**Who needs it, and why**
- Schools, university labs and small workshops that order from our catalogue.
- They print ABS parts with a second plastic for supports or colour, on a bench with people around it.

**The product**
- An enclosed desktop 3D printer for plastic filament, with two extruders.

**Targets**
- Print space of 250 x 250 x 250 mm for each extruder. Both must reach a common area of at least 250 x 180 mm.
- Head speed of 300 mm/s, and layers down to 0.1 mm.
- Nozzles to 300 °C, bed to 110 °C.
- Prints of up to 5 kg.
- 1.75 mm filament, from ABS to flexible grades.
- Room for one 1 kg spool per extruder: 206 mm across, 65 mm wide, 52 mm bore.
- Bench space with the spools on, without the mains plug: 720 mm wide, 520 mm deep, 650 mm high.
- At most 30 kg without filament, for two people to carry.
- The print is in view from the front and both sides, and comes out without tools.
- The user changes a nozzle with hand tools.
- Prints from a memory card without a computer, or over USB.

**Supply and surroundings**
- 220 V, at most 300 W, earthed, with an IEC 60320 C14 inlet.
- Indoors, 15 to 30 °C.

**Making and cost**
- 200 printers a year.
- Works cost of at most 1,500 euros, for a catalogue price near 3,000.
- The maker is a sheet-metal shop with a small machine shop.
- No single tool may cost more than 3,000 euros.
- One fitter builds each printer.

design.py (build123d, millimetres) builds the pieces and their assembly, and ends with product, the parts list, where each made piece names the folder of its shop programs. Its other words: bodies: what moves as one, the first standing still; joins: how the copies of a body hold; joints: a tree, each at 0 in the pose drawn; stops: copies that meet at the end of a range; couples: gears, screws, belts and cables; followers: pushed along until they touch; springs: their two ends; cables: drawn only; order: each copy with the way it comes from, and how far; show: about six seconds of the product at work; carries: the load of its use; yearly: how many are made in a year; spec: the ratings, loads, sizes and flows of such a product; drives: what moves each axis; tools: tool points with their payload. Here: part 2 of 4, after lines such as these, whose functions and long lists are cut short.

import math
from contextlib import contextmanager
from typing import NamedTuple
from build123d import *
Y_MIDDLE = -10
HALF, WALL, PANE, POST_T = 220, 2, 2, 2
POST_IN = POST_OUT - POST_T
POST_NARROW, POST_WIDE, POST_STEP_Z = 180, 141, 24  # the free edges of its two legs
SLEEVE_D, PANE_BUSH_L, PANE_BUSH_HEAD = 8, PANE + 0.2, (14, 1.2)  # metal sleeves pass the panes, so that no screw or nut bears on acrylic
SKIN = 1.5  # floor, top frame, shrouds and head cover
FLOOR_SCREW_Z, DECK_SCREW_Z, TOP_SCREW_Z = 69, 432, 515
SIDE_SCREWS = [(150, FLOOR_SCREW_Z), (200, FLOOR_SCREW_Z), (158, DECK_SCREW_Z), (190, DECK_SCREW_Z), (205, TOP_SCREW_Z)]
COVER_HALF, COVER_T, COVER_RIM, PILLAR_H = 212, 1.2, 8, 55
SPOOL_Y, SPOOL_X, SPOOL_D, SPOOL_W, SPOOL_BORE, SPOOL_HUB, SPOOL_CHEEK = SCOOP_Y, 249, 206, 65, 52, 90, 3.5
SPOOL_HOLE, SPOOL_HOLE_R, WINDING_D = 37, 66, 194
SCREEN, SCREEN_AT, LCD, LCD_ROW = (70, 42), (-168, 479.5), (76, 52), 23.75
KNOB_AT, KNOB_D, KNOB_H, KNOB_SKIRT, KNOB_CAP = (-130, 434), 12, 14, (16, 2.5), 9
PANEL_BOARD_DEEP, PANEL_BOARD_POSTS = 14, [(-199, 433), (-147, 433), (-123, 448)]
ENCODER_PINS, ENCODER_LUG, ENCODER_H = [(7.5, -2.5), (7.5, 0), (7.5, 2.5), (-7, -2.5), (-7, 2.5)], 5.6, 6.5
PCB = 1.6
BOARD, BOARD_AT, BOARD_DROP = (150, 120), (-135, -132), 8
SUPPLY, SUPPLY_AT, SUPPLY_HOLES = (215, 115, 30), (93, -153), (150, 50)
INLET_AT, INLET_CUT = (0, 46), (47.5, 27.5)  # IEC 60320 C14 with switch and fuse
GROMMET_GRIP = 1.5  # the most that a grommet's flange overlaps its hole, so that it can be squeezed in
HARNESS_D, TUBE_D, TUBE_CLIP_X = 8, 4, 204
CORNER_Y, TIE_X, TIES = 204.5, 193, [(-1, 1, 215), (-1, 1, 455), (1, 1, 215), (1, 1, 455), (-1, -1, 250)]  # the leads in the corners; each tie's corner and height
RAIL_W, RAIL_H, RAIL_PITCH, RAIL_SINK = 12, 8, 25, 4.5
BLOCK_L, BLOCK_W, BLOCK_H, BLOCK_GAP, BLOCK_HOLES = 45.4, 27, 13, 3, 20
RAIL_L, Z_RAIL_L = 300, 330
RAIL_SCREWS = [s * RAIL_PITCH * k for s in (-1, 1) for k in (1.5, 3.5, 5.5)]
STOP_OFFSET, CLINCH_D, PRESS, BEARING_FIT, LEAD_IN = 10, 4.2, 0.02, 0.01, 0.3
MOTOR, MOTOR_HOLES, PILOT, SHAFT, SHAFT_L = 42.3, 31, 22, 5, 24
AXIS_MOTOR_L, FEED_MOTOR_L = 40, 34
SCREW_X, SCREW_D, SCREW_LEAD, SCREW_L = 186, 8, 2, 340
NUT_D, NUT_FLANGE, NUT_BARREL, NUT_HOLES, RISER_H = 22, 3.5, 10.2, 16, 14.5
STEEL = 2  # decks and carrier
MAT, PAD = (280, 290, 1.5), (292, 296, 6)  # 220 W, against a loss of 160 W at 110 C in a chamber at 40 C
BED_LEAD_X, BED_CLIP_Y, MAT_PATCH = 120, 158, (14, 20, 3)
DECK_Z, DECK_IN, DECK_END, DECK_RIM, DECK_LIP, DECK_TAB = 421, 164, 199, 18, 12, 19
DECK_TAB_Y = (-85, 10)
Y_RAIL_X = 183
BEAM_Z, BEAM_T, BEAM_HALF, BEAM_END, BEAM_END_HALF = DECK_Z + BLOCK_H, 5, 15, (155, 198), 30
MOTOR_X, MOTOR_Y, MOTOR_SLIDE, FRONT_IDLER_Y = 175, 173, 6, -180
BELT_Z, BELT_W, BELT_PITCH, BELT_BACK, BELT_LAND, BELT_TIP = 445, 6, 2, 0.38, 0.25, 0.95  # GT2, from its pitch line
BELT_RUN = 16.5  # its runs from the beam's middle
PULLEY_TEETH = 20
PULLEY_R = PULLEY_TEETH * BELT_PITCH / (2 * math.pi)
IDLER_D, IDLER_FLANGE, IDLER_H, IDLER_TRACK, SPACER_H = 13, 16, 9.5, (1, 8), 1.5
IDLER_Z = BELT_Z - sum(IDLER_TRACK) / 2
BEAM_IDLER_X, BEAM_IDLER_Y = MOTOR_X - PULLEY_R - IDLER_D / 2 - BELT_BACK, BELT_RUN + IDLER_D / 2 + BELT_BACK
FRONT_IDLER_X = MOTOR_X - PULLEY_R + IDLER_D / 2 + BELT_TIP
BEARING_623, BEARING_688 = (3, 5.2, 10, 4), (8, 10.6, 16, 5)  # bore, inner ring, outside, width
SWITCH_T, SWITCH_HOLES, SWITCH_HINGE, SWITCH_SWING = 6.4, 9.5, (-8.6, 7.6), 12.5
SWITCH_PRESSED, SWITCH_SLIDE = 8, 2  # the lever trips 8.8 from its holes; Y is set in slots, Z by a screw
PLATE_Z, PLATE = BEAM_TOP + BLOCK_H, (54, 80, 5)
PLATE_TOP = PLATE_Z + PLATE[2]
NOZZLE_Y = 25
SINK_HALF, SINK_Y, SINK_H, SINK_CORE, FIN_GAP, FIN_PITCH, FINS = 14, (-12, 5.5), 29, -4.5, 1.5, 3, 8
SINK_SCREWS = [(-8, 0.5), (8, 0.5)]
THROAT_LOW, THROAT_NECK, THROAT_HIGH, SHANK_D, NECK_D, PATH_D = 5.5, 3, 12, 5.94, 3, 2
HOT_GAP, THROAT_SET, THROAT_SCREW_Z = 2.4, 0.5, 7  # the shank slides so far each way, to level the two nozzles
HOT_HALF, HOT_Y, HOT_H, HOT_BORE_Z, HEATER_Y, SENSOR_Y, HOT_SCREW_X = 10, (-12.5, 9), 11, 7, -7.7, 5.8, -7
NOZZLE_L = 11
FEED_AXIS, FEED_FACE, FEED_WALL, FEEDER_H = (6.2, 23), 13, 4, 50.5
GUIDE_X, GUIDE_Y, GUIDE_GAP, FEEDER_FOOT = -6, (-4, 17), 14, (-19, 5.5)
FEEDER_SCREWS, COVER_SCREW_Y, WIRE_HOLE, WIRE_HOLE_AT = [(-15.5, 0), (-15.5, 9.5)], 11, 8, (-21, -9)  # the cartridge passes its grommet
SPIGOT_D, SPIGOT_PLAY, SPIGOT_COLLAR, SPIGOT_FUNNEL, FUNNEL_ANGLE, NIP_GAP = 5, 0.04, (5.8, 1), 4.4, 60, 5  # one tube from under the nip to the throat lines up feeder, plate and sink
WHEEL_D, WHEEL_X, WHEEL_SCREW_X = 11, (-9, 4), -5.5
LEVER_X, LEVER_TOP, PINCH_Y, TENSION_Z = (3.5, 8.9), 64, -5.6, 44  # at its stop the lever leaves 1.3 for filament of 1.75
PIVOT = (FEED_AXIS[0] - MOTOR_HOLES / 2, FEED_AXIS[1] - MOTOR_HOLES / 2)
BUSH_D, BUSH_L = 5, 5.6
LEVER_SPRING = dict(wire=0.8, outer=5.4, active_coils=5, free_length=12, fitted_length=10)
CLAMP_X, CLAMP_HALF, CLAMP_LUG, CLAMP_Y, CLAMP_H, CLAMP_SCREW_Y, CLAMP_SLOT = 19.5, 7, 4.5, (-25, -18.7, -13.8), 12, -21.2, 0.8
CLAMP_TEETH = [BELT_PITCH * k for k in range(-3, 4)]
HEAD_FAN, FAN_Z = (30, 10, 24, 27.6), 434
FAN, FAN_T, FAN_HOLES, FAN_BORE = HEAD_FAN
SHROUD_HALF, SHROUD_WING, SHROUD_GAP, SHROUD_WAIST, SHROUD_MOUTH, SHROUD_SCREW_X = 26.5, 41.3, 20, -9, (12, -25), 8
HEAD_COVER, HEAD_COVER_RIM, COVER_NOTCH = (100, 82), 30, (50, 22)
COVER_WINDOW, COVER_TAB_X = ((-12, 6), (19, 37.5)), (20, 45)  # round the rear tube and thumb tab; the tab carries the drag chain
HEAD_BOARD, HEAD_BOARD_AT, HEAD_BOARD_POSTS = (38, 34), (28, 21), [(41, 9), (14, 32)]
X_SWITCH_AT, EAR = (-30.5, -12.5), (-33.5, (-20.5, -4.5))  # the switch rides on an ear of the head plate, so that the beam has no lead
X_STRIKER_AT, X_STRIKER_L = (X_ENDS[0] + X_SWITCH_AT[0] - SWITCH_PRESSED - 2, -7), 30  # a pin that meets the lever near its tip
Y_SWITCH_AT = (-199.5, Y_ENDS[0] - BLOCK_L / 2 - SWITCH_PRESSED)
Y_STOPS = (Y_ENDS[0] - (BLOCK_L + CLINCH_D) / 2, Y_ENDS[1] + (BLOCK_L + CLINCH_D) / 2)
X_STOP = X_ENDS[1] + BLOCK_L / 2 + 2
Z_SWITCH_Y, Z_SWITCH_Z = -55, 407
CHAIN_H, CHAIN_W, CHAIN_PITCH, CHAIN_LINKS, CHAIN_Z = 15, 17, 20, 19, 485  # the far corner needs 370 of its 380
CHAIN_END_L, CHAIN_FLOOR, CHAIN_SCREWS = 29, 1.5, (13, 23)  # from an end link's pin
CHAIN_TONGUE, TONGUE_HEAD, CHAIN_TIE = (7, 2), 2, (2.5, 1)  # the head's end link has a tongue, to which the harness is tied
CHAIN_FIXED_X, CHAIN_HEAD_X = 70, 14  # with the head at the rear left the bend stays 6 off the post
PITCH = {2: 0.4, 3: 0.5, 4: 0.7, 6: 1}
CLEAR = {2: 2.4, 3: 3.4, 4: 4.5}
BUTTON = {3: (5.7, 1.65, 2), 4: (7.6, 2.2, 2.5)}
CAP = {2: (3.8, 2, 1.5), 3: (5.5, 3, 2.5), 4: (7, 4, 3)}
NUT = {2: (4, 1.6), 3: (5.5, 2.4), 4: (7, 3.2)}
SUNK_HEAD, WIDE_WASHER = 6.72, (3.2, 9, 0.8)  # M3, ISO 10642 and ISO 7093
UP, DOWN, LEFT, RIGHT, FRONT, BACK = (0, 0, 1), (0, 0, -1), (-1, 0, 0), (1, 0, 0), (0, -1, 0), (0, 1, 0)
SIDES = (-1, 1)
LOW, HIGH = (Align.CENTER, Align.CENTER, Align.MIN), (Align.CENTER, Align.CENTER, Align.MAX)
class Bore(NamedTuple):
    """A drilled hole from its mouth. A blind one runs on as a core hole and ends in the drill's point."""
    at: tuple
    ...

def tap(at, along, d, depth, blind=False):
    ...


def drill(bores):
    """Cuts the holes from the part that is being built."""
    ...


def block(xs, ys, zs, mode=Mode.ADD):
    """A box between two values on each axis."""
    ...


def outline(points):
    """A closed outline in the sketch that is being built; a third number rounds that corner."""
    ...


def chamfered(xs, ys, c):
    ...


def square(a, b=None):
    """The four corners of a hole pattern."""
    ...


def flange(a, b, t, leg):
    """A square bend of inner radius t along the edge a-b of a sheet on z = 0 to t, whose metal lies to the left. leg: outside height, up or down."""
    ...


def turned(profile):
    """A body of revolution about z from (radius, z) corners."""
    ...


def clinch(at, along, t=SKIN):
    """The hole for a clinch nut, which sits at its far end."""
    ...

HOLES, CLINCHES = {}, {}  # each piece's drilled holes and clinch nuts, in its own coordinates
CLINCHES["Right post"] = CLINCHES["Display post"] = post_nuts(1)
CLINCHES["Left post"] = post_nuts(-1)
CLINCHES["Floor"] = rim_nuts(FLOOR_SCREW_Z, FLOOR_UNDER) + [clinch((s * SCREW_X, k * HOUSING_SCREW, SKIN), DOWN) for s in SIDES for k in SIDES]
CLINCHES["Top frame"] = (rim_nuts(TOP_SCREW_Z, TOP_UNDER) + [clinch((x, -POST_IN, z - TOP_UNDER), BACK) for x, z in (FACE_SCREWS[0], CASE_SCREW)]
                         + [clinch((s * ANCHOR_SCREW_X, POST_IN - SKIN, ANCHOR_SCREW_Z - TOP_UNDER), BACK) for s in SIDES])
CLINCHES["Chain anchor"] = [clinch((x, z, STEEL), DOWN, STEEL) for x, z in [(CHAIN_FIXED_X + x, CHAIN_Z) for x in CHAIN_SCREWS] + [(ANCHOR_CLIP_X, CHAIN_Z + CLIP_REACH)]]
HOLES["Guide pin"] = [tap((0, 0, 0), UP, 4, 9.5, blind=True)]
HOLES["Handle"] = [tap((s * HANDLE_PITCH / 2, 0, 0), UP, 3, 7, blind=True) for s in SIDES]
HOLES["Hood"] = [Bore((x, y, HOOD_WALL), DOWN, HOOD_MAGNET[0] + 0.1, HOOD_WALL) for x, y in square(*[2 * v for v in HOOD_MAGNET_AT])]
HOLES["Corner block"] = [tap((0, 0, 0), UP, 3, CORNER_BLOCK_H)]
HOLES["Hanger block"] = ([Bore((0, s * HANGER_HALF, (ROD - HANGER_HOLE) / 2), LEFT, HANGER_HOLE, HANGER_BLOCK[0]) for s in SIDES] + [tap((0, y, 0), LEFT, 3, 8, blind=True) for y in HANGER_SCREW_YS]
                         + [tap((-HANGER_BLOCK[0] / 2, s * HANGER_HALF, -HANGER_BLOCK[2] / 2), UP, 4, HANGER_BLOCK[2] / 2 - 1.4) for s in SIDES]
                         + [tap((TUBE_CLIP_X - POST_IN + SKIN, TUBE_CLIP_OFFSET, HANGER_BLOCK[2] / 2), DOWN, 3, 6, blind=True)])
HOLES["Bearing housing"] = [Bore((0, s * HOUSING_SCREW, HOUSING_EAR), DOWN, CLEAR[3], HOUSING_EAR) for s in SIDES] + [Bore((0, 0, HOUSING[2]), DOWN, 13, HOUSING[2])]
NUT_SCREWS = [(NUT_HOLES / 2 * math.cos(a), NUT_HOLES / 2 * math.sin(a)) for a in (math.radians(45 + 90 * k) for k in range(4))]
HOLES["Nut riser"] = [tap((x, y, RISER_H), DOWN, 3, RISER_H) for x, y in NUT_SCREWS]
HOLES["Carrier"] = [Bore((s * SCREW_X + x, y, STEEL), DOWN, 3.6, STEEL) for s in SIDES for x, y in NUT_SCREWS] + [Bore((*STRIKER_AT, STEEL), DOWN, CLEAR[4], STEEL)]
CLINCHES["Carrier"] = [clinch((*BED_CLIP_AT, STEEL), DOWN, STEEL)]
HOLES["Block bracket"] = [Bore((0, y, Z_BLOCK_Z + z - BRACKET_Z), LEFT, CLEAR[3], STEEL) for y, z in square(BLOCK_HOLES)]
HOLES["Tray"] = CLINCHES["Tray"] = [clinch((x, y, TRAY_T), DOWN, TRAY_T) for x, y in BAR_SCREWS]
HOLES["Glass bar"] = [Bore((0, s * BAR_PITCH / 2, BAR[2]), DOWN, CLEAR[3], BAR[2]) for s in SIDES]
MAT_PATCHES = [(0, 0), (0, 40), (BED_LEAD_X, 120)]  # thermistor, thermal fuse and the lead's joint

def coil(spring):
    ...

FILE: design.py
# ---------------------------------------------------------------- gantry

DECK_UNDER = DECK_Z - STEEL


def deck_nuts(hand):
    holes = [clinch((hand * Y_RAIL_X, Y_MIDDLE + y, STEEL), DOWN, STEEL) for y in RAIL_SCREWS]
    return holes + [clinch((hand * POST_IN, s * y, z - DECK_UNDER), (-hand, 0, 0), STEEL) for y, z in SIDE_SCREWS if z == DECK_SCREW_Z for s in SIDES]


def deck_holes(hand):
    holes = [Bore((hand * FRONT_IDLER_X, FRONT_IDLER_Y, STEEL), DOWN, CLEAR[3], STEEL)] + [Bore((hand * (Y_RAIL_X - STOP_OFFSET), y, STEEL), DOWN, CLINCH_D, STEEL) for y in Y_STOPS]
    if hand < 0:
        holes += [Bore((-DECK_IN, Z_SWITCH_Y + s * SWITCH_HOLES / 2, Z_SWITCH_Z - DECK_UNDER), LEFT, CLEAR[2], STEEL) for s in SIDES]
    return holes


HOLES["Right deck"], HOLES["Left deck"] = deck_holes(1), deck_holes(-1)
CLINCHES["Right deck"], CLINCHES["Left deck"] = deck_nuts(1), deck_nuts(-1)


def deck(hand):
    inner, outer, seat = DECK_IN + 2 * STEEL, POST_IN - 2 * STEEL, (MOTOR_X - 21.5, MOTOR_Y - 25)
    lip = (FRONT_IDLER_Y + 10, seat[1] - 6)
    with BuildPart() as shelf:
        with BuildSketch():
            add(outline([(inner, -DECK_END), (outer, -DECK_END), (outer, DECK_END), (seat[0], DECK_END, 2), (*seat, 2), (inner, seat[1], 2)]))
            with Locations((MOTOR_X, MOTOR_Y)):  # the motor slides back to tension the belt to 12 N
                SlotCenterToCenter(MOTOR_SLIDE, PILOT + 0.2, rotation=90, mode=Mode.SUBTRACT)
                with Locations(*square(MOTOR_HOLES)):
                    SlotCenterToCenter(MOTOR_SLIDE, CLEAR[3], rotation=90, mode=Mode.SUBTRACT)
            if hand < 0:
                with Locations(*[(-Y_SWITCH_AT[0] + s * SWITCH_HOLES / 2, Y_SWITCH_AT[1]) for s in SIDES]):
                    SlotCenterToCenter(SWITCH_SLIDE, CLEAR[2], rotation=90, mode=Mode.SUBTRACT)
        extrude(amount=STEEL)
        add(flange((inner, lip[1]), (inner, lip[0]), STEEL, -DECK_TAB))
        for ys in ((lip[0], DECK_TAB_Y[0]), (DECK_TAB_Y[1], lip[1])):
            block((DECK_IN, DECK_IN + STEEL), ys, (STEEL - DECK_TAB, STEEL - DECK_LIP), Mode.SUBTRACT)
        add(flange((outer, 6 - POST_WIDE), (outer, POST_WIDE - 6), STEEL, -DECK_RIM))
        add([flange((outer, a), (outer, b), STEEL, DECK_RIM + 4) for a, b in ((-DECK_END, -POST_WIDE), (POST_WIDE, DECK_END))])
        if hand < 0:
            mirror(about=Plane.YZ, mode=Mode.REPLACE)
        drill(deck_holes(hand) + deck_nuts(hand))
    return shelf.part


def make_right_deck():
    return deck(1)


def make_left_deck():
    return deck(-1)


BEAM_IDLERS = square(2 * BEAM_IDLER_X, 2 * BEAM_IDLER_Y)
BEAM_SCREWS = [(s * Y_RAIL_X + x, y) for s in SIDES for x, y in square(BLOCK_HOLES)]
HOLES["Beam"] = ([tap((x, y, BEAM_T), DOWN, 3, BEAM_T) for x, y in [(x, 0) for x in RAIL_SCREWS] + BEAM_IDLERS] + [Bore((x, y, BEAM_T), DOWN, CLEAR[3], BEAM_T) for x, y in BEAM_SCREWS]
                 + [Bore((x, y, BEAM_T), DOWN, 4 - PRESS, BEAM_T, reamed=True) for x, y in [(s * X_STOP, STOP_OFFSET) for s in SIDES] + [X_STRIKER_AT]])


def make_beam():  # of steel like its rail, so that it stays straight as the chamber warms
    (x0, x1), y0, y1 = BEAM_END, BEAM_HALF, BEAM_END_HALF
    end = [(x0, -y0, 4), (x0, -y1, 3), (x0 + 16, -y1), (x1, -y0), (x1, y0), (x0 + 16, y1), (x0, y1, 3), (x0, y0, 4)]
    with BuildPart() as beam:
        with BuildSketch():
            add(outline(end + [(-p[0], -p[1], *p[2:]) for p in end]))
        extrude(amount=BEAM_T)
        drill(HOLES["Beam"])
    return beam.part


IDLER_SHOULDER, IDLER_SEAT = 8, BEARING_623[2] - BEARING_FIT
IDLER_WEB = (BEARING_623[3], BEARING_623[3] + SPACER_H)  # trapped between its two bearings
SPACER_BORE, SPACER_D, IDLER_POST_D, IDLER_POST_H = 3.1, 5, 16, IDLER_Z - SPACER_H - DECK_Z


def make_idler():
    seat, rim, track, web = IDLER_SEAT / 2, IDLER_FLANGE / 2, IDLER_D / 2, IDLER_SHOULDER / 2
    (low, high), (under, over) = IDLER_TRACK, IDLER_WEB
    return turned([(seat, LEAD_IN), (seat + LEAD_IN, 0), (rim, 0), (rim, low), (track, low), (track, high), (rim, high), (rim, IDLER_H),
                   (seat + LEAD_IN, IDLER_H), (seat, IDLER_H - LEAD_IN), (seat, over), (web, over), (web, under), (seat, under)])


def make_idler_spacer():
    return turned([(SPACER_BORE / 2, 0), (SPACER_D / 2, 0), (SPACER_D / 2, SPACER_H), (SPACER_BORE / 2, SPACER_H)])


HOLES["Idler post"] = [tap((0, 0, IDLER_POST_H), DOWN, 3, 6, blind=True), tap((0, 0, 0), UP, 3, 7, blind=True)]


def make_idler_post():
    with BuildPart() as pillar:
        Cylinder(IDLER_POST_D / 2, IDLER_POST_H, align=LOW)
        drill(HOLES["Idler post"])
    return pillar.part


# ---------------------------------------------------------------- head

def on_modules(points):
    """Points of the front module and their twins on the rear one, from the head's middle."""
    return [(s * x, s * (y - NOZZLE_Y)) for s in (1, -1) for x, y in points]


CLAMP_SCREWS = [(s * CLAMP_X, CLAMP_SCREW_Y) for s in SIDES]
PLATE_SCREWS, PLATE_SINK = square(BLOCK_HOLES) + on_modules(SINK_SCREWS), 2
PLATE_SINKS = [Bore((x, y, PLATE[2]), DOWN, 6, PLATE_SINK) for x, y in PLATE_SCREWS]
HOLES["Head plate"] = ([Bore((x, y, PLATE[2]), DOWN, d, PLATE[2]) for points, d in ((PLATE_SCREWS, CLEAR[3]), (on_modules([WIRE_HOLE_AT]), WIRE_HOLE)) for x, y in points]
                       + [Bore((x, y, PLATE[2]), DOWN, SPIGOT_D, PLATE[2], reamed=True) for x, y in on_modules([(0, 0)])]
                       + [tap((X_SWITCH_AT[0], X_SWITCH_AT[1] + s * SWITCH_HOLES / 2, PLATE[2]), DOWN, 2, PLATE[2]) for s in SIDES]
                       + [tap((x, y, PLATE[2]), DOWN, 3, PLATE[2]) for x, y in on_modules(FEEDER_SCREWS) + CLAMP_SCREWS]
                       + [tap((k * SHROUD_SCREW_X, s * PLATE[1] / 2, PLATE[2] / 2), (0, -s, 0), 3, 6, blind=True) for s in SIDES for k in SIDES])


def make_head_plate():
    x, y, (tip, (front, rear)) = PLATE[0] / 2, PLATE[1] / 2, EAR
    with BuildPart() as plate:
        with BuildSketch():
            add(outline([(-x, -y), (x, -y), (x, y), (-x, y), (-x, rear, 4.2), (tip, rear, 2), (tip, front, 2), (-x, front, 4.2)]))
        extrude(amount=PLATE[2])
        drill(HOLES["Head plate"] + PLATE_SINKS)
    return plate.part


CLAMP_OUTLINE = [(-CLAMP_LUG, CLAMP_Y[0]), (CLAMP_LUG, CLAMP_Y[0]), (CLAMP_LUG, CLAMP_Y[1], 2.2), (CLAMP_HALF, CLAMP_Y[1]), (CLAMP_HALF, CLAMP_Y[2]), (-CLAMP_HALF, CLAMP_Y[2]), (-CLAMP_HALF, CLAMP_Y[1]), (-CLAMP_LUG, CLAMP_Y[1], 2.2)]
CLAMP_SLOT_Y, CLAMP_SLOT_DEEP, CLAMP_GROOVE = -BELT_RUN - BELT_BACK - 0.07, PLATE_Z - BELT_Z + BELT_W / 2, 1.4
CLAMP_GROOVES = [Bore((x, BELT_LAND - BELT_RUN + 0.1, 0), DOWN, CLAMP_GROOVE, CLAMP_SLOT_DEEP) for x in CLAMP_TEETH]
HOLES["Belt clamp"] = [Bore((0, CLAMP_SCREW_Y, 0), DOWN, 3.2, CLAMP_H)]


def make_belt_clamp():  # the belt's teeth lie in the drilled grooves; it slides out sideways
    with BuildPart() as clamp:
        with BuildSketch():
            add(outline(CLAMP_OUTLINE))
        extrude(amount=-CLAMP_H)
        block((-CLAMP_HALF, CLAMP_HALF), (CLAMP_SLOT_Y, CLAMP_SLOT_Y + CLAMP_SLOT), (-CLAMP_SLOT_DEEP, 0), Mode.SUBTRACT)
        drill(HOLES["Belt clamp"] + CLAMP_GROOVES)
    return clamp.part


FIN_ZS = [FIN_GAP - SINK_H + FIN_PITCH * k for k in range(FINS)]
SINK_SEAT = Bore((0, 0, -SINK_H), UP, 6, THROAT_NECK - HOT_GAP + THROAT_HIGH + THROAT_SET + SPIGOT_COLLAR[1])
HOLES["Heat sink"] = ([Bore((0, 0, -SINK_H), UP, SPIGOT_D, SINK_H, reamed=True), tap((SINK_HALF, 0, THROAT_SCREW_Z - SINK_H), LEFT, 4, SINK_HALF - 2)]
                      + [tap((x, y, 0), DOWN, 3, 6, blind=True) for x, y in SINK_SCREWS])


def make_heat_sink():
    with BuildPart() as sink:
        block((-SINK_HALF, SINK_HALF), SINK_Y, (-SINK_H, 0))
        for z in FIN_ZS:
            block((-SINK_HALF, SINK_HALF), (SINK_Y[0], SINK_CORE), (z, z + FIN_GAP), Mode.SUBTRACT)
        drill([SINK_SEAT])
        drill(HOLES["Heat sink"])
    return sink.part


SPIGOT_SEAT = SINK_H - SINK_SEAT.depth + SPIGOT_COLLAR[1]  # its length in the sink
SPIGOT_L, SPIGOT_TIGHT, SPIGOT_SLIP = SPIGOT_SEAT + PLATE[2] + FEED_AXIS[1] - NIP_GAP, (SPIGOT_D + PRESS) / 2, (SPIGOT_D - SPIGOT_PLAY) / 2
SPIGOT_OUTSIDE = [(SPIGOT_COLLAR[0] / 2, SPIGOT_COLLAR[1]), (SPIGOT_TIGHT, SPIGOT_COLLAR[1]), (SPIGOT_TIGHT, SPIGOT_SEAT - 1), (SPIGOT_SLIP, SPIGOT_SEAT), (SPIGOT_SLIP, SPIGOT_L - 0.6), (SPIGOT_SLIP - 0.2, SPIGOT_L)]


def make_filament_guide():  # pressed into the sink up to its collar; plate and feeder slide over it
    funnel = (SPIGOT_FUNNEL - PATH_D) / 2 / math.tan(math.radians(FUNNEL_ANGLE / 2))
    return turned([(PATH_D / 2, 0), (SPIGOT_COLLAR[0] / 2, 0), *SPIGOT_OUTSIDE, (SPIGOT_FUNNEL / 2, SPIGOT_L), (PATH_D / 2, SPIGOT_L - funnel)])


THROAT_L, THROAT_TIP, FUNNEL_D, NECK_R = THROAT_LOW + THROAT_NECK + THROAT_HIGH, 0.6, 3.5, 0.5


def make_throat():  # M6 below, as on V6 hot ends, with a ground end that seals on the nozzle; hardened, so that its neck bears a stall of the head
    r, neck, top, shank = 3, THROAT_LOW, THROAT_LOW + THROAT_NECK, SHANK_D / 2
    return turned([(PATH_D / 2, 0), (r, 0), (r, neck), (NECK_D / 2, neck, NECK_R), (NECK_D / 2, top, NECK_R), (shank, top), (shank, THROAT_L - THROAT_TIP), (shank - THROAT_TIP, THROAT_L),
                   (FUNNEL_D / 2, THROAT_L), (PATH_D / 2, THROAT_L - (FUNNEL_D - PATH_D) / 2)])


HOLES["Heater block"] = [tap((0, 0, HOT_H), DOWN, 6, HOT_H), Bore((-HOT_HALF, HEATER_Y, HOT_BORE_Z), RIGHT, 6, 2 * HOT_HALF, reamed=True), Bore((-HOT_HALF, SENSOR_Y, HOT_BORE_Z), RIGHT, 3.1, 2 * HOT_HALF),
                         tap((HOT_SCREW_X, HEATER_Y, 0), UP, 3, 4.8), tap((HOT_SCREW_X, SENSOR_Y, 0), UP, 3, 6.7)]


def make_heater_block():
    with BuildPart() as hot:
        block((-HOT_HALF, HOT_HALF), HOT_Y, (0, HOT_H))
        drill(HOLES["Heater block"])
    return hot.part


FEED_PLATE_X = FEED_FACE - FEED_WALL
FEED_PLATE_Y = (FEED_AXIS[0] - 21, FEED_AXIS[0] + 21)
GUIDE_ZS = ((0, FEED_AXIS[1] - GUIDE_GAP / 2), (FEED_AXIS[1] + GUIDE_GAP / 2, FEEDER_H))
FEED_SCREWS = [(FEED_AXIS[0] + y, FEED_AXIS[1] + z) for y, z in square(MOTOR_HOLES)]  # the first is the lever's pivot
TENSION_X, TUBE_SEAT = sum(LEVER_X) / 2, 8  # the PTFE tube screws into an M4 thread
HOLES["Feeder"] = ([Bore((FEED_PLATE_X, y, z), RIGHT, CLEAR[3], FEED_WALL) for y, z in FEED_SCREWS] + [Bore((FEED_PLATE_X, *FEED_AXIS), RIGHT, 10, FEED_WALL)]
                   + [Bore((0, 0, 0), UP, SPIGOT_D, GUIDE_ZS[0][1], reamed=True), Bore((0, 0, FEEDER_H), DOWN, PATH_D, FEEDER_H - GUIDE_ZS[1][0]), tap((0, 0, FEEDER_H), DOWN, TUBE_D, TUBE_SEAT, blind=True)]
                   + [Bore((x, y, 0), UP, CLEAR[3], FEEDER_FOOT[1]) for x, y in FEEDER_SCREWS]
                   + [tap((0, COVER_SCREW_Y, FEEDER_H), DOWN, 3, 6, blind=True), tap((TENSION_X, GUIDE_Y[0], TENSION_Z), BACK, 3, 8, blind=True)])
FEEDER_PILOT, FEEDER_SINKS = Bore((FEED_FACE, *FEED_AXIS), LEFT, PILOT + 0.1, 2.2), [Bore((FEED_PLATE_X, y, z), RIGHT, 6, PLATE_SINK) for y, z in FEED_SCREWS[1:]]


def make_feeder():
    with BuildPart() as feeder:
        block((FEED_PLATE_X, FEED_FACE), FEED_PLATE_Y, (0, FEEDER_H))
        for zs in GUIDE_ZS:
            block((GUIDE_X, FEED_PLATE_X), GUIDE_Y, zs)
        block((FEEDER_FOOT[0], GUIDE_X), GUIDE_Y, (0, FEEDER_FOOT[1]))
        for bore in HOLES["Feeder"] + FEEDER_SINKS + [FEEDER_PILOT]:
            drill([bore])
    return feeder.part


LEVER_BACK, LEVER_T = GUIDE_Y[0] - 5, LEVER_X[1] - LEVER_X[0]
LEVER_OUTLINE = [(PIVOT[0] - 4.5, PIVOT[1] - 4.5, 4), (PIVOT[0] + 4.5, PIVOT[1] - 4.5, 4), (PIVOT[0] + 4.5, 16.5, 3), (PINCH_Y + 3.8, 19.5), (PINCH_Y + 3.8, 26.5), (GUIDE_Y[0], 29, 3),
                 (GUIDE_Y[0], LEVER_TOP, 1.5), (LEVER_BACK, LEVER_TOP, 1.5), (LEVER_BACK, 36, 3), (PIVOT[0] - 4.5, 27)]
HOLES["Lever"] = [Bore((*PIVOT, LEVER_T), DOWN, BUSH_D, LEVER_T, reamed=True), tap((PINCH_Y, FEED_AXIS[1], LEVER_T), DOWN, 3, LEVER_T), Bore((LEVER_BACK, TENSION_Z, LEVER_T / 2), RIGHT, 3.6, 5)]


def make_lever():
    with BuildPart() as lever:
        with BuildSketch():
            add(outline(LEVER_OUTLINE))
        extrude(amount=LEVER_T)
        drill(HOLES["Lever"])
    return lever.part


BUSH_RUN, BUSH_HEAD = BUSH_D - 0.05, (7, 1)


def make_lever_bush():
    (head, lip), top = BUSH_HEAD, BUSH_HEAD[1] + BUSH_L
    return turned([(SPACER_BORE / 2, 0), (head / 2, 0), (head / 2, lip), (BUSH_RUN / 2, lip), (BUSH_RUN / 2, top - LEAD_IN), (BUSH_RUN / 2 - LEAD_IN, top), (SPACER_BORE / 2, top)])


def make_lever_spring():
    return coil(LEVER_SPRING)


WHEEL_L = WHEEL_X[1] - WHEEL_X[0]
HOLES["Feed wheel"] = [tap((0, WHEEL_D / 2, WHEEL_X[1] - WHEEL_SCREW_X), FRONT, 3, 3.6)]


def make_feed_wheel():  # knurled where the filament runs
    with BuildPart() as wheel:
        Cylinder(WHEEL_D / 2, WHEEL_L, align=LOW)
        with Locations(Plane.XY.reverse()):
            CounterSinkHole(SHAFT / 2, SHAFT / 2 + LEAD_IN, counter_sink_angle=90)
        drill(HOLES["Feed wheel"])
    return wheel.part


SHROUD_TOP, SHROUD_SCREW_Z = PLATE_TOP + 1.5 - FAN_Z, PLATE_Z + PLATE[2] / 2 - FAN_Z
CLINCHES["Shroud"] = [clinch((x, y, SKIN), DOWN) for x, y in square(FAN_HOLES)]
HOLES["Shroud"] = [Bore((SHROUD_HALF, PLATE_Z - SINK_H + THROAT_SCREW_Z - FAN_Z, NOZZLE_Y - PLATE[1] / 2), LEFT, 4, SKIN)]  # for the key that levels the nozzle


def make_shroud():
    edge, (mouth, low) = SHROUD_HALF - 2 * SKIN, SHROUD_MOUTH
    with BuildPart() as shroud:
        with BuildSketch():
            add(outline([(-edge, SHROUD_TOP), (-edge, SHROUD_WAIST), (-mouth, low), (mouth, low), (edge, SHROUD_WAIST), (edge, SHROUD_TOP)]))
            Circle(FAN_BORE / 2 - 1, mode=Mode.SUBTRACT)
            with Locations((-SHROUD_SCREW_X, SHROUD_SCREW_Z), (SHROUD_SCREW_X, SHROUD_SCREW_Z)):
                Circle(1.6, mode=Mode.SUBTRACT)
        extrude(amount=SKIN)
        for s in SIDES:
            slope = Vector(s * (mouth - edge), low - SHROUD_WAIST).normalized()
            wings = [((s * edge, SHROUD_WAIST + 0.5), (s * edge, PLATE_Z - FAN_Z - 1)), ((s * mouth, low), tuple(Vector(s * edge, SHROUD_WAIST) + slope * 0.5))]
            add([flange(*ends[::s], SKIN, -SHROUD_WING) for ends in wings])
        block((-PLATE[0], PLATE[0]), (BEAM_Z - FAN_Z - 1, SHROUD_TOP), (-SHROUD_GAP, -SHROUD_WING), Mode.SUBTRACT)  # for the beam and the belt
        drill(CLINCHES["Shroud"] + HOLES["Shroud"])
    return shroud.part


COVER_Z = PLATE_TOP + FEEDER_H
CLINCHES["Head cover"] = [clinch((CHAIN_HEAD_X + x, HEAD_COVER[1] / 2, CHAIN_Z - COVER_Z), FRONT) for x in CHAIN_SCREWS]


def make_head_cover():
    x, y, (tab, end), (wide, deep) = HEAD_COVER[0] / 2 - 2 * SKIN, HEAD_COVER[1] / 2, COVER_TAB_X, COVER_NOTCH
    fold = y - 2 * SKIN
    with BuildPart() as cover:
        with BuildSketch():
            add(outline([(-x, -y), (-wide / 2, -y), (-wide / 2, deep - y, 2), (wide / 2, deep - y, 2), (wide / 2, -y), (x, -y), (x, fold), (tab - 2, fold), (tab - 2, y), (-x, y)]))
            add(outline([(*p, 2) for p in zip(COVER_WINDOW[0] + COVER_WINDOW[0][::-1], sorted(COVER_WINDOW[1] * 2))]), mode=Mode.SUBTRACT)
            for points, d in ((on_modules([(0, COVER_SCREW_Y)]), CLEAR[3]), (HEAD_BOARD_POSTS, CLINCH_D)):
                with Locations(*points):
                    Circle(d / 2, mode=Mode.SUBTRACT)
        extrude(amount=SKIN)
        add([flange(a, b, SKIN, -HEAD_COVER_RIM) for a, b in (((-x, y), (-x, -y)), ((x, -y), (x, fold - 2)), ((end, fold), (tab, fold)))])
        drill(CLINCHES["Head cover"])
    return cover.part


HEAD_BOARD_HOLES = [(x - HEAD_BOARD_AT[0], HEAD_BOARD_AT[1] - y) for x, y in HEAD_BOARD_POSTS]
HEAD_SOCKETS = {"harness": (4, -11.5), "heater 2": (-13, -2.5), "heater 1": (-3, -2.5), "T2": (6, -2.5), "fan 2": (14, -2.5), "T1": (-14, 10), "fan 1": (-6, 10), "X home": (2, 10)}


def make_head_board():  # heaters, thermistors, fans and the home switch plug in here
    with BuildPart() as board:
        with BuildSketch():
            Rectangle(*HEAD_BOARD)
            with Locations(*HEAD_BOARD_HOLES):
                Circle(1.6, mode=Mode.SUBTRACT)
        extrude(amount=PCB)
    return board.part

# ---------------------------------------------------------------- bought: fasteners

def screw(d, length, head, crown):
    across, high, key = head
    with BuildPart() as bolt:
        add(turned([(0, -length), (0.38 * d, -length), (d / 2, 0.12 * d - length), (d / 2, 0), (across / 2, 0), *crown, (0, high)]))
        with BuildSketch(Plane.XY.offset(high)):
            RegularPolygon(key / 2, 6, major_radius=False)
        extrude(amount=-0.55 * high, mode=Mode.SUBTRACT)
    return bolt.part


def make_button_screw(d, length):
    across, high, _ = BUTTON[d]
    return screw(d, length, BUTTON[d], [(across / 2, 0.15 * high), (0.44 * across, 0.5 * high), (0.24 * across, high)])


def make_cap_screw(d, length):
    across, high, _ = CAP[d]
    return screw(d, length, CAP[d], [(across / 2, 0.9 * high), (0.45 * across, high)])


def make_sunk_screw(length):
    with BuildPart() as bolt:
        add(turned([(0, -length), (1.15, -length), (1.5, 0.35 - length), (1.5, 1.5 - SUNK_HEAD / 2), (SUNK_HEAD / 2, 0), (0, 0)]))
        with BuildSketch():
            RegularPolygon(1, 6, major_radius=False)
        extrude(amount=-1.1, mode=Mode.SUBTRACT)
    return bolt.part


def make_set_screw(d, length):
    with BuildPart() as grub:
        add(turned([(0, -length), (0.38 * d, -length), (d / 2, 0.12 * d - length), (d / 2, 0), (0, 0)]))
        with BuildSketch():
            RegularPolygon(d / 4, 6, major_radius=False)
        extrude(amount=-d / 2, mode=Mode.SUBTRACT)
    return grub.part


def hexagon(flats, height, bore, stud=0):
    with BuildPart() as bar:
        with BuildSketch():
            RegularPolygon(flats / 2, 6, major_radius=False)
        extrude(amount=height)
        Cylinder(bore / 2, height - 2 * bool(stud), align=LOW, mode=Mode.SUBTRACT)
        if stud:
            with Locations((0, 0, height)):
                Cylinder(bore / 2, stud, align=LOW)
    return bar.part


def make_nut(d):
    return hexagon(*NUT[d], d)


def make_dome_nut():
    with BuildPart() as nut:
        add(hexagon(*NUT[4], 4))
        add(turned([(2, 3.2), (3.25, 3.2), (3.25, 8, 3.2), (0, 8), (0, 5.5), (2, 5.5)]))
    return nut.part


def ring(bore, outer, length):
    return turned([(bore / 2, 0), (outer / 2, 0), (outer / 2, length), (bore / 2, length)])


def disc(d, length):
    return turned([(0, 0), (d / 2, 0), (d / 2, length), (0, length)])


def make_dowel(length):
    return turned([(0, 0), (1.7, 0), (2, 0.6), (2, length - 0.6), (1.7, length), (0, length)])


def make_stud(d, length):
    return turned([(0, 0), (d / 2, 0), (d / 2, length - 0.12 * d), (0.38 * d, length), (0, length)])


def make_thumb_nut():
    return turned([(2, 0), (4, 0), (4, 5.2), (8, 5.2), (8, 9.2), (2, 9.2)])


def make_insert():
    return turned([(1.5, -4), (2, -4), (2, 0), (1.5, 0)])


def make_grommet(hole, bore, lip, t=SKIN):
    r, rim = hole / 2, hole / 2 + min(1.25 * lip, GROMMET_GRIP)
    return turned([(bore / 2, -lip, 0.2 * lip), (rim, -lip, 0.4 * lip), (rim, 0, 0.4 * lip), (r, 0), (r, t), (rim, t, 0.4 * lip), (rim, t + lip, 0.4 * lip), (bore / 2, t + lip, 0.2 * lip)])


def make_clinch_nut():
    return turned([(1.5, -0.9), (CLINCH_D / 2, -0.9), (CLINCH_D / 2, 0), (3.15, 0), (3.15, 1.5), (1.5, 1.5)])


def make_p_clip(d):
    """Its screw stands at the origin; the cable runs along y."""
    with BuildPart() as clip:
        with BuildSketch(Plane.XZ):
            with Locations((d / 2 + 6, d / 2 + 1)):
                Circle(d / 2 + 1)
            with Locations((-4, 0)):
                Rectangle(d / 2 + 10, 2, align=Align.MIN)
            with Locations((d / 2 + 6, d / 2 + 1)):
                Circle(d / 2, mode=Mode.SUBTRACT)
        extrude(amount=4, both=True)
        Cylinder(CLEAR[3] / 2, 2, align=LOW, mode=Mode.SUBTRACT)
    return clip.part


def make_cable_tie():
    with BuildPart() as tie:
        Box(19, 19, 3.5, align=LOW)
        with BuildSketch(Plane.XZ):
            with Locations((0, POST_IN - CORNER_Y)):
                SlotOverall(31.4, 12.4)
                SlotOverall(29, 10, mode=Mode.SUBTRACT)
        extrude(amount=1.8, both=True)
    return tie.part


def make_chain_end(tongue=False):
    """An end link with its pin on z; its floor lies at -y, and the leads run along x."""
    r = CHAIN_H / 2
    with BuildPart() as link:
        with BuildSketch():
            Circle(r)
            Rectangle(CHAIN_END_L, CHAIN_H, align=(Align.MIN, Align.CENTER))
        extrude(amount=CHAIN_W / 2, both=True)
        block((-r, CHAIN_END_L), (CHAIN_FLOOR - r, r), (-5, 5), Mode.SUBTRACT)
        block((-r, r), (-r, r), (-5, 5), Mode.SUBTRACT)
        if tongue:
            tip, half, ys = CHAIN_END_L + CHAIN_TONGUE[0], HARNESS_D / 2, (CHAIN_FLOOR - r, CHAIN_FLOOR - r + CHAIN_TONGUE[1])
            block((CHAIN_END_L - 2, tip), ys, (-half, half))
            block((tip - TONGUE_HEAD, tip), ys, (-half - 1, half + 1))
        drill([Bore((x, -r, 0), BACK, CLEAR[3], CHAIN_FLOOR) for x in CHAIN_SCREWS] + [Bore((0, 0, CHAIN_W / 2), DOWN, 4, CHAIN_W)])
    return link.part


def make_chain_tie():
    (wide, strap), half = CHAIN_TIE, HARNESS_D / 2
    with BuildPart() as tie:
        with BuildSketch(Plane.YZ):
            for grow, mode in ((strap, Mode.ADD), (0, Mode.SUBTRACT)):
                Circle(half + grow, mode=mode)
                Rectangle(half + CHAIN_TONGUE[1] + grow, 2 * (half + grow), align=(Align.MAX, Align.CENTER), mode=mode)
        extrude(amount=wide / 2, both=True)
        block((-2, 2), (-4, 0), (half + strap, half + strap + 3))
    return tie.part


def make_earth_lug():
    with BuildPart() as lug:
        add(ring(4.3, 8, 0.8))
        block((3, 9), (-1.8, 1.8), (0, 0.8))
        with Locations(Location((8, 0, 2.2), (0, 90, 0))):
            Cylinder(2.2, 10, align=LOW)
    return lug.part


# ---------------------------------------------------------------- bought: guides and drives

def rail_bar(length, play):
    w, n, h = RAIL_W / 2 + play, RAIL_W / 2 - 1 + play, RAIL_H
    half = [(w, -play), (w, 0.45 * h), (n, 0.58 * h), (n, 0.68 * h), (w, 0.8 * h), (w, h + play)]
    with BuildPart() as bar:
        with BuildSketch(Plane.YZ):
            add(outline(half + [(-y, z) for y, z in reversed(half)]))
        extrude(amount=length / 2, both=True)
    return bar.part


def make_rail(length):
    with BuildPart() as rail:
        add(rail_bar(length, 0))
        with Locations((0, 0, RAIL_H)):
            with GridLocations(RAIL_PITCH, 1, (length - 10) // RAIL_PITCH + 1, 1):
                CounterBoreHole(1.75, 3, RAIL_SINK)
    return rail.part


BLOCK_TAPS = [tap((x, y, BLOCK_H), DOWN, 3, 3.5) for x, y in square(BLOCK_HOLES)]


def make_block():
    with BuildPart() as carriage:
        with Locations((0, 0, BLOCK_GAP)):
            Box(32.4, BLOCK_W, BLOCK_H - BLOCK_GAP, align=LOW)
            Box(BLOCK_L, BLOCK_W - 0.8, BLOCK_H - BLOCK_GAP - 0.5, align=LOW)  # end caps and wipers
        add(rail_bar(BLOCK_L, 0.15), mode=Mode.SUBTRACT)
        drill(BLOCK_TAPS)
    return carriage.part


MOTOR_TAPS = [tap((x, y, 0), DOWN, 3, 4.5) for x, y in square(MOTOR_HOLES)]


def make_motor(length, shaft=SHAFT):
    with BuildPart() as motor:
        for top, tall, corner in ((0, 8, 3.5), (-8, length - 17, 5.5), (9 - length, 9, 3.5)):  # front cap, stator, rear cap
            with BuildSketch(Plane.XY.offset(top)):
                add(outline(chamfered((-MOTOR / 2, MOTOR / 2), (-MOTOR / 2, MOTOR / 2), corner)))
            extrude(amount=-tall)
        Cylinder(PILOT / 2, 2, align=LOW)
        block((-8, 8), (-MOTOR / 2 - 5, -MOTOR / 2), (1 - length, 8 - length))  # socket of its lead
        drill(MOTOR_TAPS + [Bore((0, 0, 2), DOWN, shaft + 0.1, length - 2)])
    return motor.part


def make_motor_shaft(length):
    with BuildPart() as shaft:
        add(turned([(0, 4.2 - length), (SHAFT / 2, 4.2 - length), (SHAFT / 2, SHAFT_L - 0.3), (SHAFT / 2 - 0.3, SHAFT_L), (0, SHAFT_L)]))
        block((-SHAFT, SHAFT), (SHAFT / 2 - 0.5, SHAFT), (SHAFT_L - 15, SHAFT_L), Mode.SUBTRACT)
    return shaft.part


THREAD_START = 22


def make_lead_screw():
    r, low = SCREW_D / 2, 4.2 - AXIS_MOTOR_L
    turns = [p for z in range(THREAD_START, SCREW_L - 2, SCREW_LEAD) for p in ((r, z), (r - 1, z + 0.6), (r, z + 1.2))]
    return turned([(0, low), (r, low), *turns, (r, SCREW_L - 0.8), (r - 0.8, SCREW_L), (0, SCREW_L)])


def make_lead_nut():
    with BuildPart() as nut:
        add(turned([(SCREW_D / 2 + 0.05, -10), (NUT_BARREL / 2, -10), (NUT_BARREL / 2, 0), (NUT_D / 2, 0), (NUT_D / 2, NUT_FLANGE), (NUT_BARREL / 2, NUT_FLANGE), (NUT_BARREL / 2, 5), (SCREW_D / 2 + 0.05, 5)]))
        drill([Bore((x, y, 0), UP, 3.5, NUT_FLANGE) for x, y in NUT_SCREWS])
    return nut.part


PULLEY_HUB, PULLEY_FACE = 7, 7
PULLEY_TAPS = [tap((0, 8, PULLEY_HUB / 2), FRONT, 3, 6), tap((8, 0, PULLEY_HUB / 2), LEFT, 3, 6)]


def make_pulley():
    with BuildPart() as pulley:
        Cylinder(8, PULLEY_HUB + 1, align=LOW)
        with BuildSketch(Plane.XY.offset(PULLEY_HUB + 1)):
            Circle(PULLEY_R - BELT_LAND)
            with PolarLocations(PULLEY_R - BELT_LAND - 0.1, PULLEY_TEETH):
                Circle(0.68, mode=Mode.SUBTRACT)
        extrude(amount=PULLEY_FACE)
        with Locations((0, 0, PULLEY_HUB + 1 + PULLEY_FACE)):
            Cylinder(8, 1, align=LOW)
        Hole(SHAFT / 2)
        drill(PULLEY_TAPS)
    return pulley.part


def make_belt_end():
    """The seven teeth that lie in a clamp."""
    tooth = 0.55
    with BuildPart() as belt:
        with BuildSketch():
            with Locations((0, (BELT_LAND - BELT_BACK) / 2)):
                Rectangle(2 * CLAMP_HALF, BELT_LAND + BELT_BACK)
            with Locations(*[(x, BELT_TIP - tooth) for x in CLAMP_TEETH]):
                Circle(tooth)
        extrude(amount=BELT_W / 2, both=True)
    return belt.part


def bearing(size, part):
    bore, inner, outer, width = size
    return ring(bore, inner, width) if part == "inner" else ring(inner + 0.5, outer, width)


# ---------------------------------------------------------------- bought: hot end, electrics, spool

def make_nozzle():
    with BuildPart() as nozzle:
        with BuildSketch(Plane.XY.offset(2)):
            RegularPolygon(3.5, 6, major_radius=False)
        extrude(amount=3)
        add(turned([(0, 0), (0.5, 0), (2, 2), (3, 5), (3, NOZZLE_L), (0, NOZZLE_L)]))
        add(turned([(0, 0), (0.2, 0), (0.2, 0.6), (PATH_D / 2, 2), (PATH_D / 2, NOZZLE_L), (0, NOZZLE_L)]), mode=Mode.SUBTRACT)
    return nozzle.part


def make_fan_frame(size, screw):
    side, deep, pitch, bore = size
    hub = round(0.29 * bore)
    with BuildPart() as frame:
        with BuildSketch():
            RectangleRounded(side, side, side / 12)
            Circle(bore / 2, mode=Mode.SUBTRACT)
            with Locations(*square(pitch)):
                Circle(screw / 2 + 0.1, mode=Mode.SUBTRACT)
        extrude(amount=deep)
        with BuildSketch():
            Circle(hub)
            with PolarLocations((hub + bore / 2) / 2, 3, -90):
                Rectangle(bore / 2 - hub + 1.5, 2.4)
        extrude(amount=1.8)
    return frame.part


def make_fan_rotor(size):
    _, deep, _, bore = size
    hub, tip = round(0.29 * bore), 0.47 * bore
    with BuildPart() as rotor:
        add(turned([(0, 1.9), (hub, 1.9), (hub, deep - 1.1), (hub - 0.6, deep - 0.5), (0, deep - 0.5)]))
        for k in range(7):
            with Locations(Location((0, 0, deep / 2 + 0.8), (0, 0, 360 / 7 * k)) * Location(((hub - 1 + tip) / 2, 0, 0), (40, 0, 0))):
                Box(tip - hub + 1, 0.8 * deep, 0.7)
    return rotor.part


def make_switch_case():
    with BuildPart() as case:
        block((-9.9, 9.9), (-2.9, 7.3), (0, SWITCH_T))
        for x in (-8, 0.8, 8):
            block((x - 0.25, x + 0.25), (-9.3, -2.9), (1.6, 4.8))
        drill([Bore((s * SWITCH_HOLES / 2, 0, 0), UP, 2.35, SWITCH_T) for s in SIDES] + [Bore((*SWITCH_HINGE, 1.3), UP, 1.3, 3.8)])
    return case.part


def make_switch_lever():
    with BuildPart() as lever:
        with Locations(Location((*SWITCH_HINGE, SWITCH_T / 2), (0, 0, SWITCH_SWING))):
            Cylinder(0.6, 3.6)
            Box(16, 0.3, 3.6, align=(Align.MIN, Align.CENTER, Align.CENTER))
    return lever.part


SUPPLY_TAPS = [tap((x, y, 0), UP, 4, 4) for x, y in square(*SUPPLY_HOLES)]
TERMINAL_X, TERMINAL_YS, TERMINAL_H = SUPPLY[0] / 2 - 8.5, [-49.75 + 9.5 * k for k in range(9)], 17  # L, N, earth, three minus, three plus


def make_supply():
    length, width, height = SUPPLY
    with BuildPart() as supply:
        block((-length / 2, length / 2 - 17), (-width / 2, width / 2), (0, height))
        Box(length, width, 1.5, align=LOW)
        block((length / 2 - 17, length / 2 - 2), (TERMINAL_YS[0] - 5.5, TERMINAL_YS[-1] + 5.5), (0, TERMINAL_H))
        with Locations(*[(TERMINAL_X - 1, y - 4.75, 0) for y in TERMINAL_YS + [TERMINAL_YS[-1] + 9.5]]):
            Box(15, 1.5, height - 5, align=LOW)
        with BuildSketch(Plane.XY.offset(height)):
            with Locations((26, 0)):
                with GridLocations(10, 50, 10, 2):
                    SlotOverall(36, 4, rotation=90)
            with Locations((38 - length / 2, 0)):
                for r in (30, 23, 16):
                    Circle(r)
                    Circle(r - 4, mode=Mode.SUBTRACT)
        extrude(amount=-1, mode=Mode.SUBTRACT)
        drill(SUPPLY_TAPS)
    return supply.part


def make_terminal_cover():
    length, _, height = SUPPLY
    with BuildPart() as lid:
        block((length / 2 - 17, length / 2 - 1), (TERMINAL_YS[0] - 6.5, TERMINAL_YS[-1] + 6.5), (height - 5, height - 4))
        for y in (TERMINAL_YS[0] - 6, TERMINAL_YS[-1] + 6):
            block((length / 2 - 17, length / 2 - 1), (y - 0.5, y + 0.5), (TERMINAL_H - 4, height - 5))
    return lid.part


INLET_PINS = {"earth": [(-11.5, 0)], "socket": [(-16.5, -7), (-16.5, 7)], "switch in": [(10, -4), (10, 4)], "switch out": [(18, -4), (18, 4)]}


def make_inlet():
    w, h = (s - 0.3 for s in INLET_CUT)
    with BuildPart() as inlet:
        Box(w + 4, h + 4, 3, align=LOW)
        with BuildSketch():
            add(outline(chamfered((-w / 2, w / 2), (-h / 2, h / 2), 1)))
        extrude(amount=-24)
        with BuildSketch(Plane.XZ):  # snaps
            for s in SIDES:
                add(outline([(s * (w / 2 - 0.5), -WALL - 0.05), (s * (w / 2 + 0.8), -WALL - 0.05), (s * (w / 2 - 0.5), -WALL - 8)]))
        extrude(amount=4, both=True)
        with BuildSketch(Plane.XY.offset(3)):
            add(outline([(-21.8, -12.3), (-10.2, -12.3), (-5.2, -7.3), (-5.2, 7.3), (-10.2, 12.3), (-21.8, 12.3)]))
        extrude(amount=-16.5, mode=Mode.SUBTRACT)
        with Locations((-15.5, -7, -14), (-15.5, 7, -14), (-11.5, 0, -14)):
            Box(4, 2, 15.5, align=LOW)
        with Locations(*[(x, y, -24) for tabs in INLET_PINS.values() for x, y in tabs]):
            Box(4.8, 0.8, 8, align=HIGH)
        block((-3.5, 4), (-12, 12), (3, 3.6))  # fuse drawer
        with Locations(Location((14, 0, 3), (9, 0, 0))):
            Box(12.6, 17.6, 4)  # rocker
    return inlet.part


def make_lcd():
    with BuildPart() as lcd:
        block((-LCD[0] / 2, LCD[0] / 2), (-LCD[1] / 2, LCD[1] / 2), (4, PANEL_BOARD_DEEP - 0.3))
        for s in SIDES:
            block((-25, 25), (s * LCD_ROW - 1.25, s * LCD_ROW + 1.25), (0, 4))  # pin headers
    return lcd.part


def make_encoder():
    with BuildPart() as body:
        Box(13.2, 12, ENCODER_H, align=HIGH)
        Cylinder(3.5, 7, align=LOW)
        with Locations(*[(x, y, 1.5 - ENCODER_H) for x, y in ENCODER_PINS]):
            Box(0.4, 0.8, 5, align=HIGH)
        with Locations(*[(x * 0.9, y, 1.3 - ENCODER_H) for x, y in ENCODER_PINS]):
            Box(1.8, 0.8, 0.4)
        with Locations((0, ENCODER_LUG, 0), (0, -ENCODER_LUG, 0)):
            Box(2.1, 0.6, ENCODER_H + 3, align=HIGH)
        drill([Bore((0, 0, 7), DOWN, 5.1, 10)])
    return body.part


def make_encoder_shaft():
    with BuildPart() as shaft:
        add(turned([(0, -2.9), (2.5, -2.9), (2.5, 7.1), (3, 7.1), (3, 20), (0, 20)]))
        block((-3, 3), (1.5, 3), (10, 20), Mode.SUBTRACT)
    return shaft.part


def make_knob():
    with BuildPart() as knob:
        with BuildSketch():
            Circle(KNOB_D / 2)
            with PolarLocations(KNOB_D / 2 + 0.3, 16):
                Circle(0.7, mode=Mode.SUBTRACT)
        extrude(amount=KNOB_H - 0.5)
        Cylinder(KNOB_CAP / 2, KNOB_H, align=LOW)
        Cylinder(KNOB_SKIRT[0] / 2, KNOB_SKIRT[1], align=LOW)
        with BuildSketch():
            Circle(3)
            with Locations((0, 4.5)):
                Rectangle(6, 6, mode=Mode.SUBTRACT)
        extrude(amount=9.5, mode=Mode.SUBTRACT)
    return knob.part


def slab(size):
    with BuildPart() as plate:
        Box(*size, align=LOW)
    return plate.part


def make_bed_heater():
    with BuildPart() as mat:
        Box(*MAT, align=HIGH)
        with Locations(*[(x, y, -MAT[2]) for x, y in MAT_PATCHES]):
            Box(*MAT_PATCH, align=HIGH)
    return mat.part


def make_spool():
    r, bore, hub, w, t = SPOOL_D / 2, SPOOL_BORE / 2, SPOOL_HUB / 2, SPOOL_W, SPOOL_CHEEK
    with BuildPart() as spool:
        add(turned([(bore, 0), (hub - 8, 0), (hub - 7, 1), (r - 5, 1), (r - 4, 0), (r, 0, 1.5), (r, t, 1.5), (hub, t), (hub, w - t), (r, w - t, 1.5), (r, w, 1.5), (r - 4, w), (r - 5, w - 1), (hub - 7, w - 1), (hub - 8, w), (bore, w)]))
        with PolarLocations(SPOOL_HOLE_R, 6):
            Cylinder(SPOOL_HOLE / 2, w, align=LOW, mode=Mode.SUBTRACT)
    return spool.part


def make_winding():
    r, turns = WINDING_D / 2, 27
    step = (SPOOL_W - 2 * SPOOL_CHEEK) / turns
    skin = [p for k in range(turns) for p in ((r - 0.7, SPOOL_CHEEK + step * k), (r, SPOOL_CHEEK + step * (k + 0.3)), (r, SPOOL_CHEEK + step * (k + 0.7)))]
    return turned([(SPOOL_HUB / 2, SPOOL_CHEEK), *skin, (r - 0.7, SPOOL_W - SPOOL_CHEEK), (SPOOL_HUB / 2, SPOOL_W - SPOOL_CHEEK)])


# ---------------------------------------------------------------- parts list

BLACK, ANODISED, PLASTIC = "#18181a paint", "black anodised", "#1a1a1c plastic"
SHEET_STEEL, SHEET_ALU, BAR_ALU = "steel DC01", "aluminium 5052-H32", "aluminium 6061-T6"


def threads(bores):
    return [{"male": False, "d": b.d, "pitch": PITCH[b.d], "from": list(b.at), "to": list(Vector(b.at) + Vector(b.along) * b.depth)} for b in bores if b.tapped]


def thread(d, z0, z1, male=True):
    return {"male": male, "d": d, "pitch": PITCH[d], "from": [0, 0, z0], "to": [0, 0, z1]}


def made(material, finish, *names):
    return {name: {"folder": name.lower().replace(" ", "_"), "material": material, "finish": finish, "threads": threads(HOLES.get(name, []))} for name in names}


def unit(bought, material, finish, grams, **more):
    return {"bought": bought, "material": material, "finish": finish, "grams": grams, **more}


BUTTONS = [(3, n) for n in (5, 6, 8, 12)]
CAPS = [(2, 10), (3, 6), (3, 8), (3, 10), (3, 14), (3, 16), (3, 20), (4, 5), (4, 25)]
SET_SCREWS, STUDS, STANDOFFS = [(3, 4), (4, 5)], [(3, 8), (4, 10), (4, 12), (4, 20), (4, 40)], (8, 10, 16)
Z_MOTOR = f"lead screw stepper motor 17 x {AXIS_MOTOR_L}, Tr8 x 2, {SCREW_L} long, 1.7 A"
BELT_MOTOR, FEED_MOTOR = "stepper motor NEMA 17 x 40, 0.42 N m, 1.7 A", "stepper motor NEMA 17 x 34, 0.26 N m, 1.3 A"
Z_GUIDE, XY_GUIDE = (f"profile rail and carriage miniature 12, long, {n} long, 3.72 kN" for n in (Z_RAIL_L, RAIL_L))
FAN_UNIT, SWITCH_UNIT, ENCODER_UNIT = "axial fan 30 x 30 x 10 with brushless motor, 24 V 1.5 W", "lever microswitch 20 x 10, 1 A 30 V", "rotary encoder EC11 with push switch, 20 mm shaft"
SPOOL_UNIT, BAY_FAN_UNIT = "spool of 1.75 mm ABS filament, 1 kg", "axial fan 60 x 60 x 15 with brushless motor, 24 V 2 W, 28 m3/h"
SUPPLY_UNIT = "enclosed power supply 230 V to 24 V 14.6 A 350 W, with terminal cover"
GUARD_UNIT = "reed switch 23 x 14 x 6, closed by its magnet of the same size, self-adhesive"
BELT_UNIT, CHAIN_UNIT = "timing belt GT2, 6 wide, open, 2090 long", f"drag chain 10 x 10, R18, {CHAIN_LINKS} links of {CHAIN_PITCH} that open, with end links"

PIECES = {
    **made(SHEET_STEEL, BLACK, "Floor", "Right post", "Left post", "Display post", "Top frame", "Right wall", "Left wall", "Rear wall", "Front panel", "Display face", "Z motor plate", "Carrier", "Right deck", "Left deck"),
    **made(SHEET_STEEL, BLACK, "Block bracket", "Chain anchor"), **made("mild steel S235", BLACK, "Beam"),
    **made(SHEET_ALU, BLACK, "Bottom cover", "Tray", "Shroud", "Head cover", "Corner block", "Nameplate"),
    **made(BAR_ALU, ANODISED, "Handle", "Hanger block", "Glass bar", "Head plate", "Belt clamp", "Feeder", "Lever"),
    **made(BAR_ALU, "aluminium", "Bearing housing", "Nut riser", "Idler", "Idler spacer", "Idler post", "Heat sink", "Pane bush"),
    **made("acrylic", "clear", "Right pane", "Left pane", "Rear pane", "Front pane"),
    **made("PETG", "clear", "Hood"), **made("rubber NBR", "black rubber", "Foot"), **made("ABS", PLASTIC, "Display case"),
    **made("alloy steel 42CrMo4", BLACK, "Hanger"), **made("cork", "cork", "Bed pad"), **made("spring steel", "steel", "Bed spring", "Lever spring"),
    **made("stainless steel 420", "stainless steel", "Throat"), **made("copper", "nickel", "Heater block"), **made("brass C360", "brass", "Lever bush", "Filament guide", "Guide pin"), **made("steel C45", "blackened steel", "Feed wheel"),
    **made("FR4", "green", "Main board", "Display board", "Head board"),
    **{f"Button screw M{d}x{n}": {"bought": f"ISO7380 M{d}x{n}", "finish": "blackened steel"} for d, n in BUTTONS},
    **{f"Cap screw M{d}x{n}": {"bought": f"ISO4762 M{d}x{n}", "finish": "zinc steel" if d == 4 else "blackened steel"} for d, n in CAPS},
    **{f"Set screw M{d}x{n}": {"bought": f"ISO4026 M{d}x{n}"} for d, n in SET_SCREWS},
    **{f"Stud M{d}x{n}": {"bought": f"STUD M{d}x{n}", "finish": "blackened steel" if n <= 10 else "zinc steel"} for d, n in STUDS},
    **{f"Standoff M3x{n}": {"bought": f"STANDOFF M3x{n}", "finish": "blackened steel"} for n in STANDOFFS},
    **{f"Nut M{d}": {"bought": f"ISO4032 M{d}", "finish": "zinc steel"} for d in NUT},
    "Clinch nut": {"bought": "CLINCH M3", "finish": "blackened steel"}, "Fan screw": {"bought": "ISO7380 M3x14", "finish": "zinc steel"},
    "Floor screw": {"bought": "ISO7380 M3x8", "finish": "zinc steel"}, "Sunk screw": {"bought": "ISO10642 M3x10", "finish": "blackened steel"}, "Hood magnet": {"bought": "MAGNET 6x2"}, "Striker pin": {"bought": f"ISO2338 4x{X_STRIKER_L}"},
    "Dome nut": {"bought": "DIN1587 M4", "finish": "zinc steel"}, "Thumb nut": {"bought": "DIN466 M4", "finish": "blackened steel"}, "Insert": {"bought": "INSERT M3x4"}, "Magnet": {"bought": "MAGNET 10x2"}, "Stop pin": {"bought": "ISO2338 4x12"},
    "623 inner ring": {"bought": "BEARING 623"}, "623 outer ring": {"bought": "BEARING 623"}, "688 inner ring": {"bought": "BEARING 688"}, "688 outer ring": {"bought": "BEARING 688"},
    "Pillar": unit(f"hexagon standoff M3 x {PILLAR_H}, female", "brass", "nickel", 9, threads=[thread(3, 0, 10, False), thread(3, PILLAR_H - 10, PILLAR_H, False)]),
    "Board standoff": unit("hexagon standoff M3 x 8, male 6", "brass", "nickel", 1.7, threads=[thread(3, 0, 6, False), thread(3, BOARD_DROP, BOARD_DROP + 6)]),
    "Wall spacer": unit(f"steel spacer 4.3 x {SLEEVE_D} x {PANE}", "steel", "zinc steel", 0.6), "Wide washer": unit("large washer ISO7093 M3, 9 x 0.8", "steel", "zinc steel", 0.35),
    "Riser grommet": unit("rubber grommet for a 25 mm hole, 25 x 19, 1.5 mm panel", "rubber", "black rubber", 2.1, flexible=True),
    "Head grommet": unit("silicone grommet for an 8 mm hole, 8 x 6.5, 5 mm panel", "silicone", "black rubber", 0.2, flexible=True),
    "Lead grommet": unit("rubber grommet for a 20 mm hole, 20 x 15, 1.5 mm panel", "rubber", "black rubber", 1.4, flexible=True),
    "Chain start": unit(CHAIN_UNIT, "PA6", PLASTIC, 3), "Chain end": unit(CHAIN_UNIT, "PA6", PLASTIC, 3),
    "Belt start": unit(BELT_UNIT, "rubber", "black rubber", 0.1, flexible=True), "Belt end": unit(BELT_UNIT, "rubber", "black rubber", 0.1, flexible=True),
    "Cord clip": unit("nylon P-clip for 6 mm cable", "PA6", PLASTIC, 0.4), "Harness clip": unit("nylon P-clip for 8 mm cable", "PA6", PLASTIC, 0.5), "Tube clip": unit("nylon P-clip for 4 mm tube", "PA6", PLASTIC, 0.3),
    "Cable tie": unit("cable tie 3.6 x 140 on a self-adhesive base 19 x 19, nylon", "PA6", PLASTIC, 1.8), "Chain tie": unit("cable tie 2.5 x 100, nylon", "PA6", PLASTIC, 0.2),
    "Earth lug": unit("ring terminal M4, 1.5 mm2", "copper", "tin", 0.9), "Toothed washer": unit("serrated lock washer DIN 6798 A M4, 8 x 0.5", "spring steel", "zinc steel", 0.15),
    "Spring washer": unit("spring washer DIN 7980 M3, 5.6 x 1", "spring steel", "blackened steel", 0.1),
    "Glass strip": unit("silicone foam strip 3 x 1.5, self-adhesive, to 200 C", "silicone foam", "black rubber", 0.7),
    "Z rail": unit(Z_GUIDE, "hardened steel", "blackened steel", 215), "Z block": unit(Z_GUIDE, "hardened steel", "blackened steel", 54, threads=threads(BLOCK_TAPS)),
    "Rail": unit(XY_GUIDE, "hardened steel", "blackened steel", 195), "Block": unit(XY_GUIDE, "hardened steel", "blackened steel", 54, threads=threads(BLOCK_TAPS)),
    "Z motor": unit(Z_MOTOR, "laminated steel", BLACK, 274, threads=threads(MOTOR_TAPS)),
    "Lead screw": unit(Z_MOTOR, "stainless steel 304", "stainless steel", 120), "Lead nut": unit(Z_MOTOR, "brass", "brass", 14),
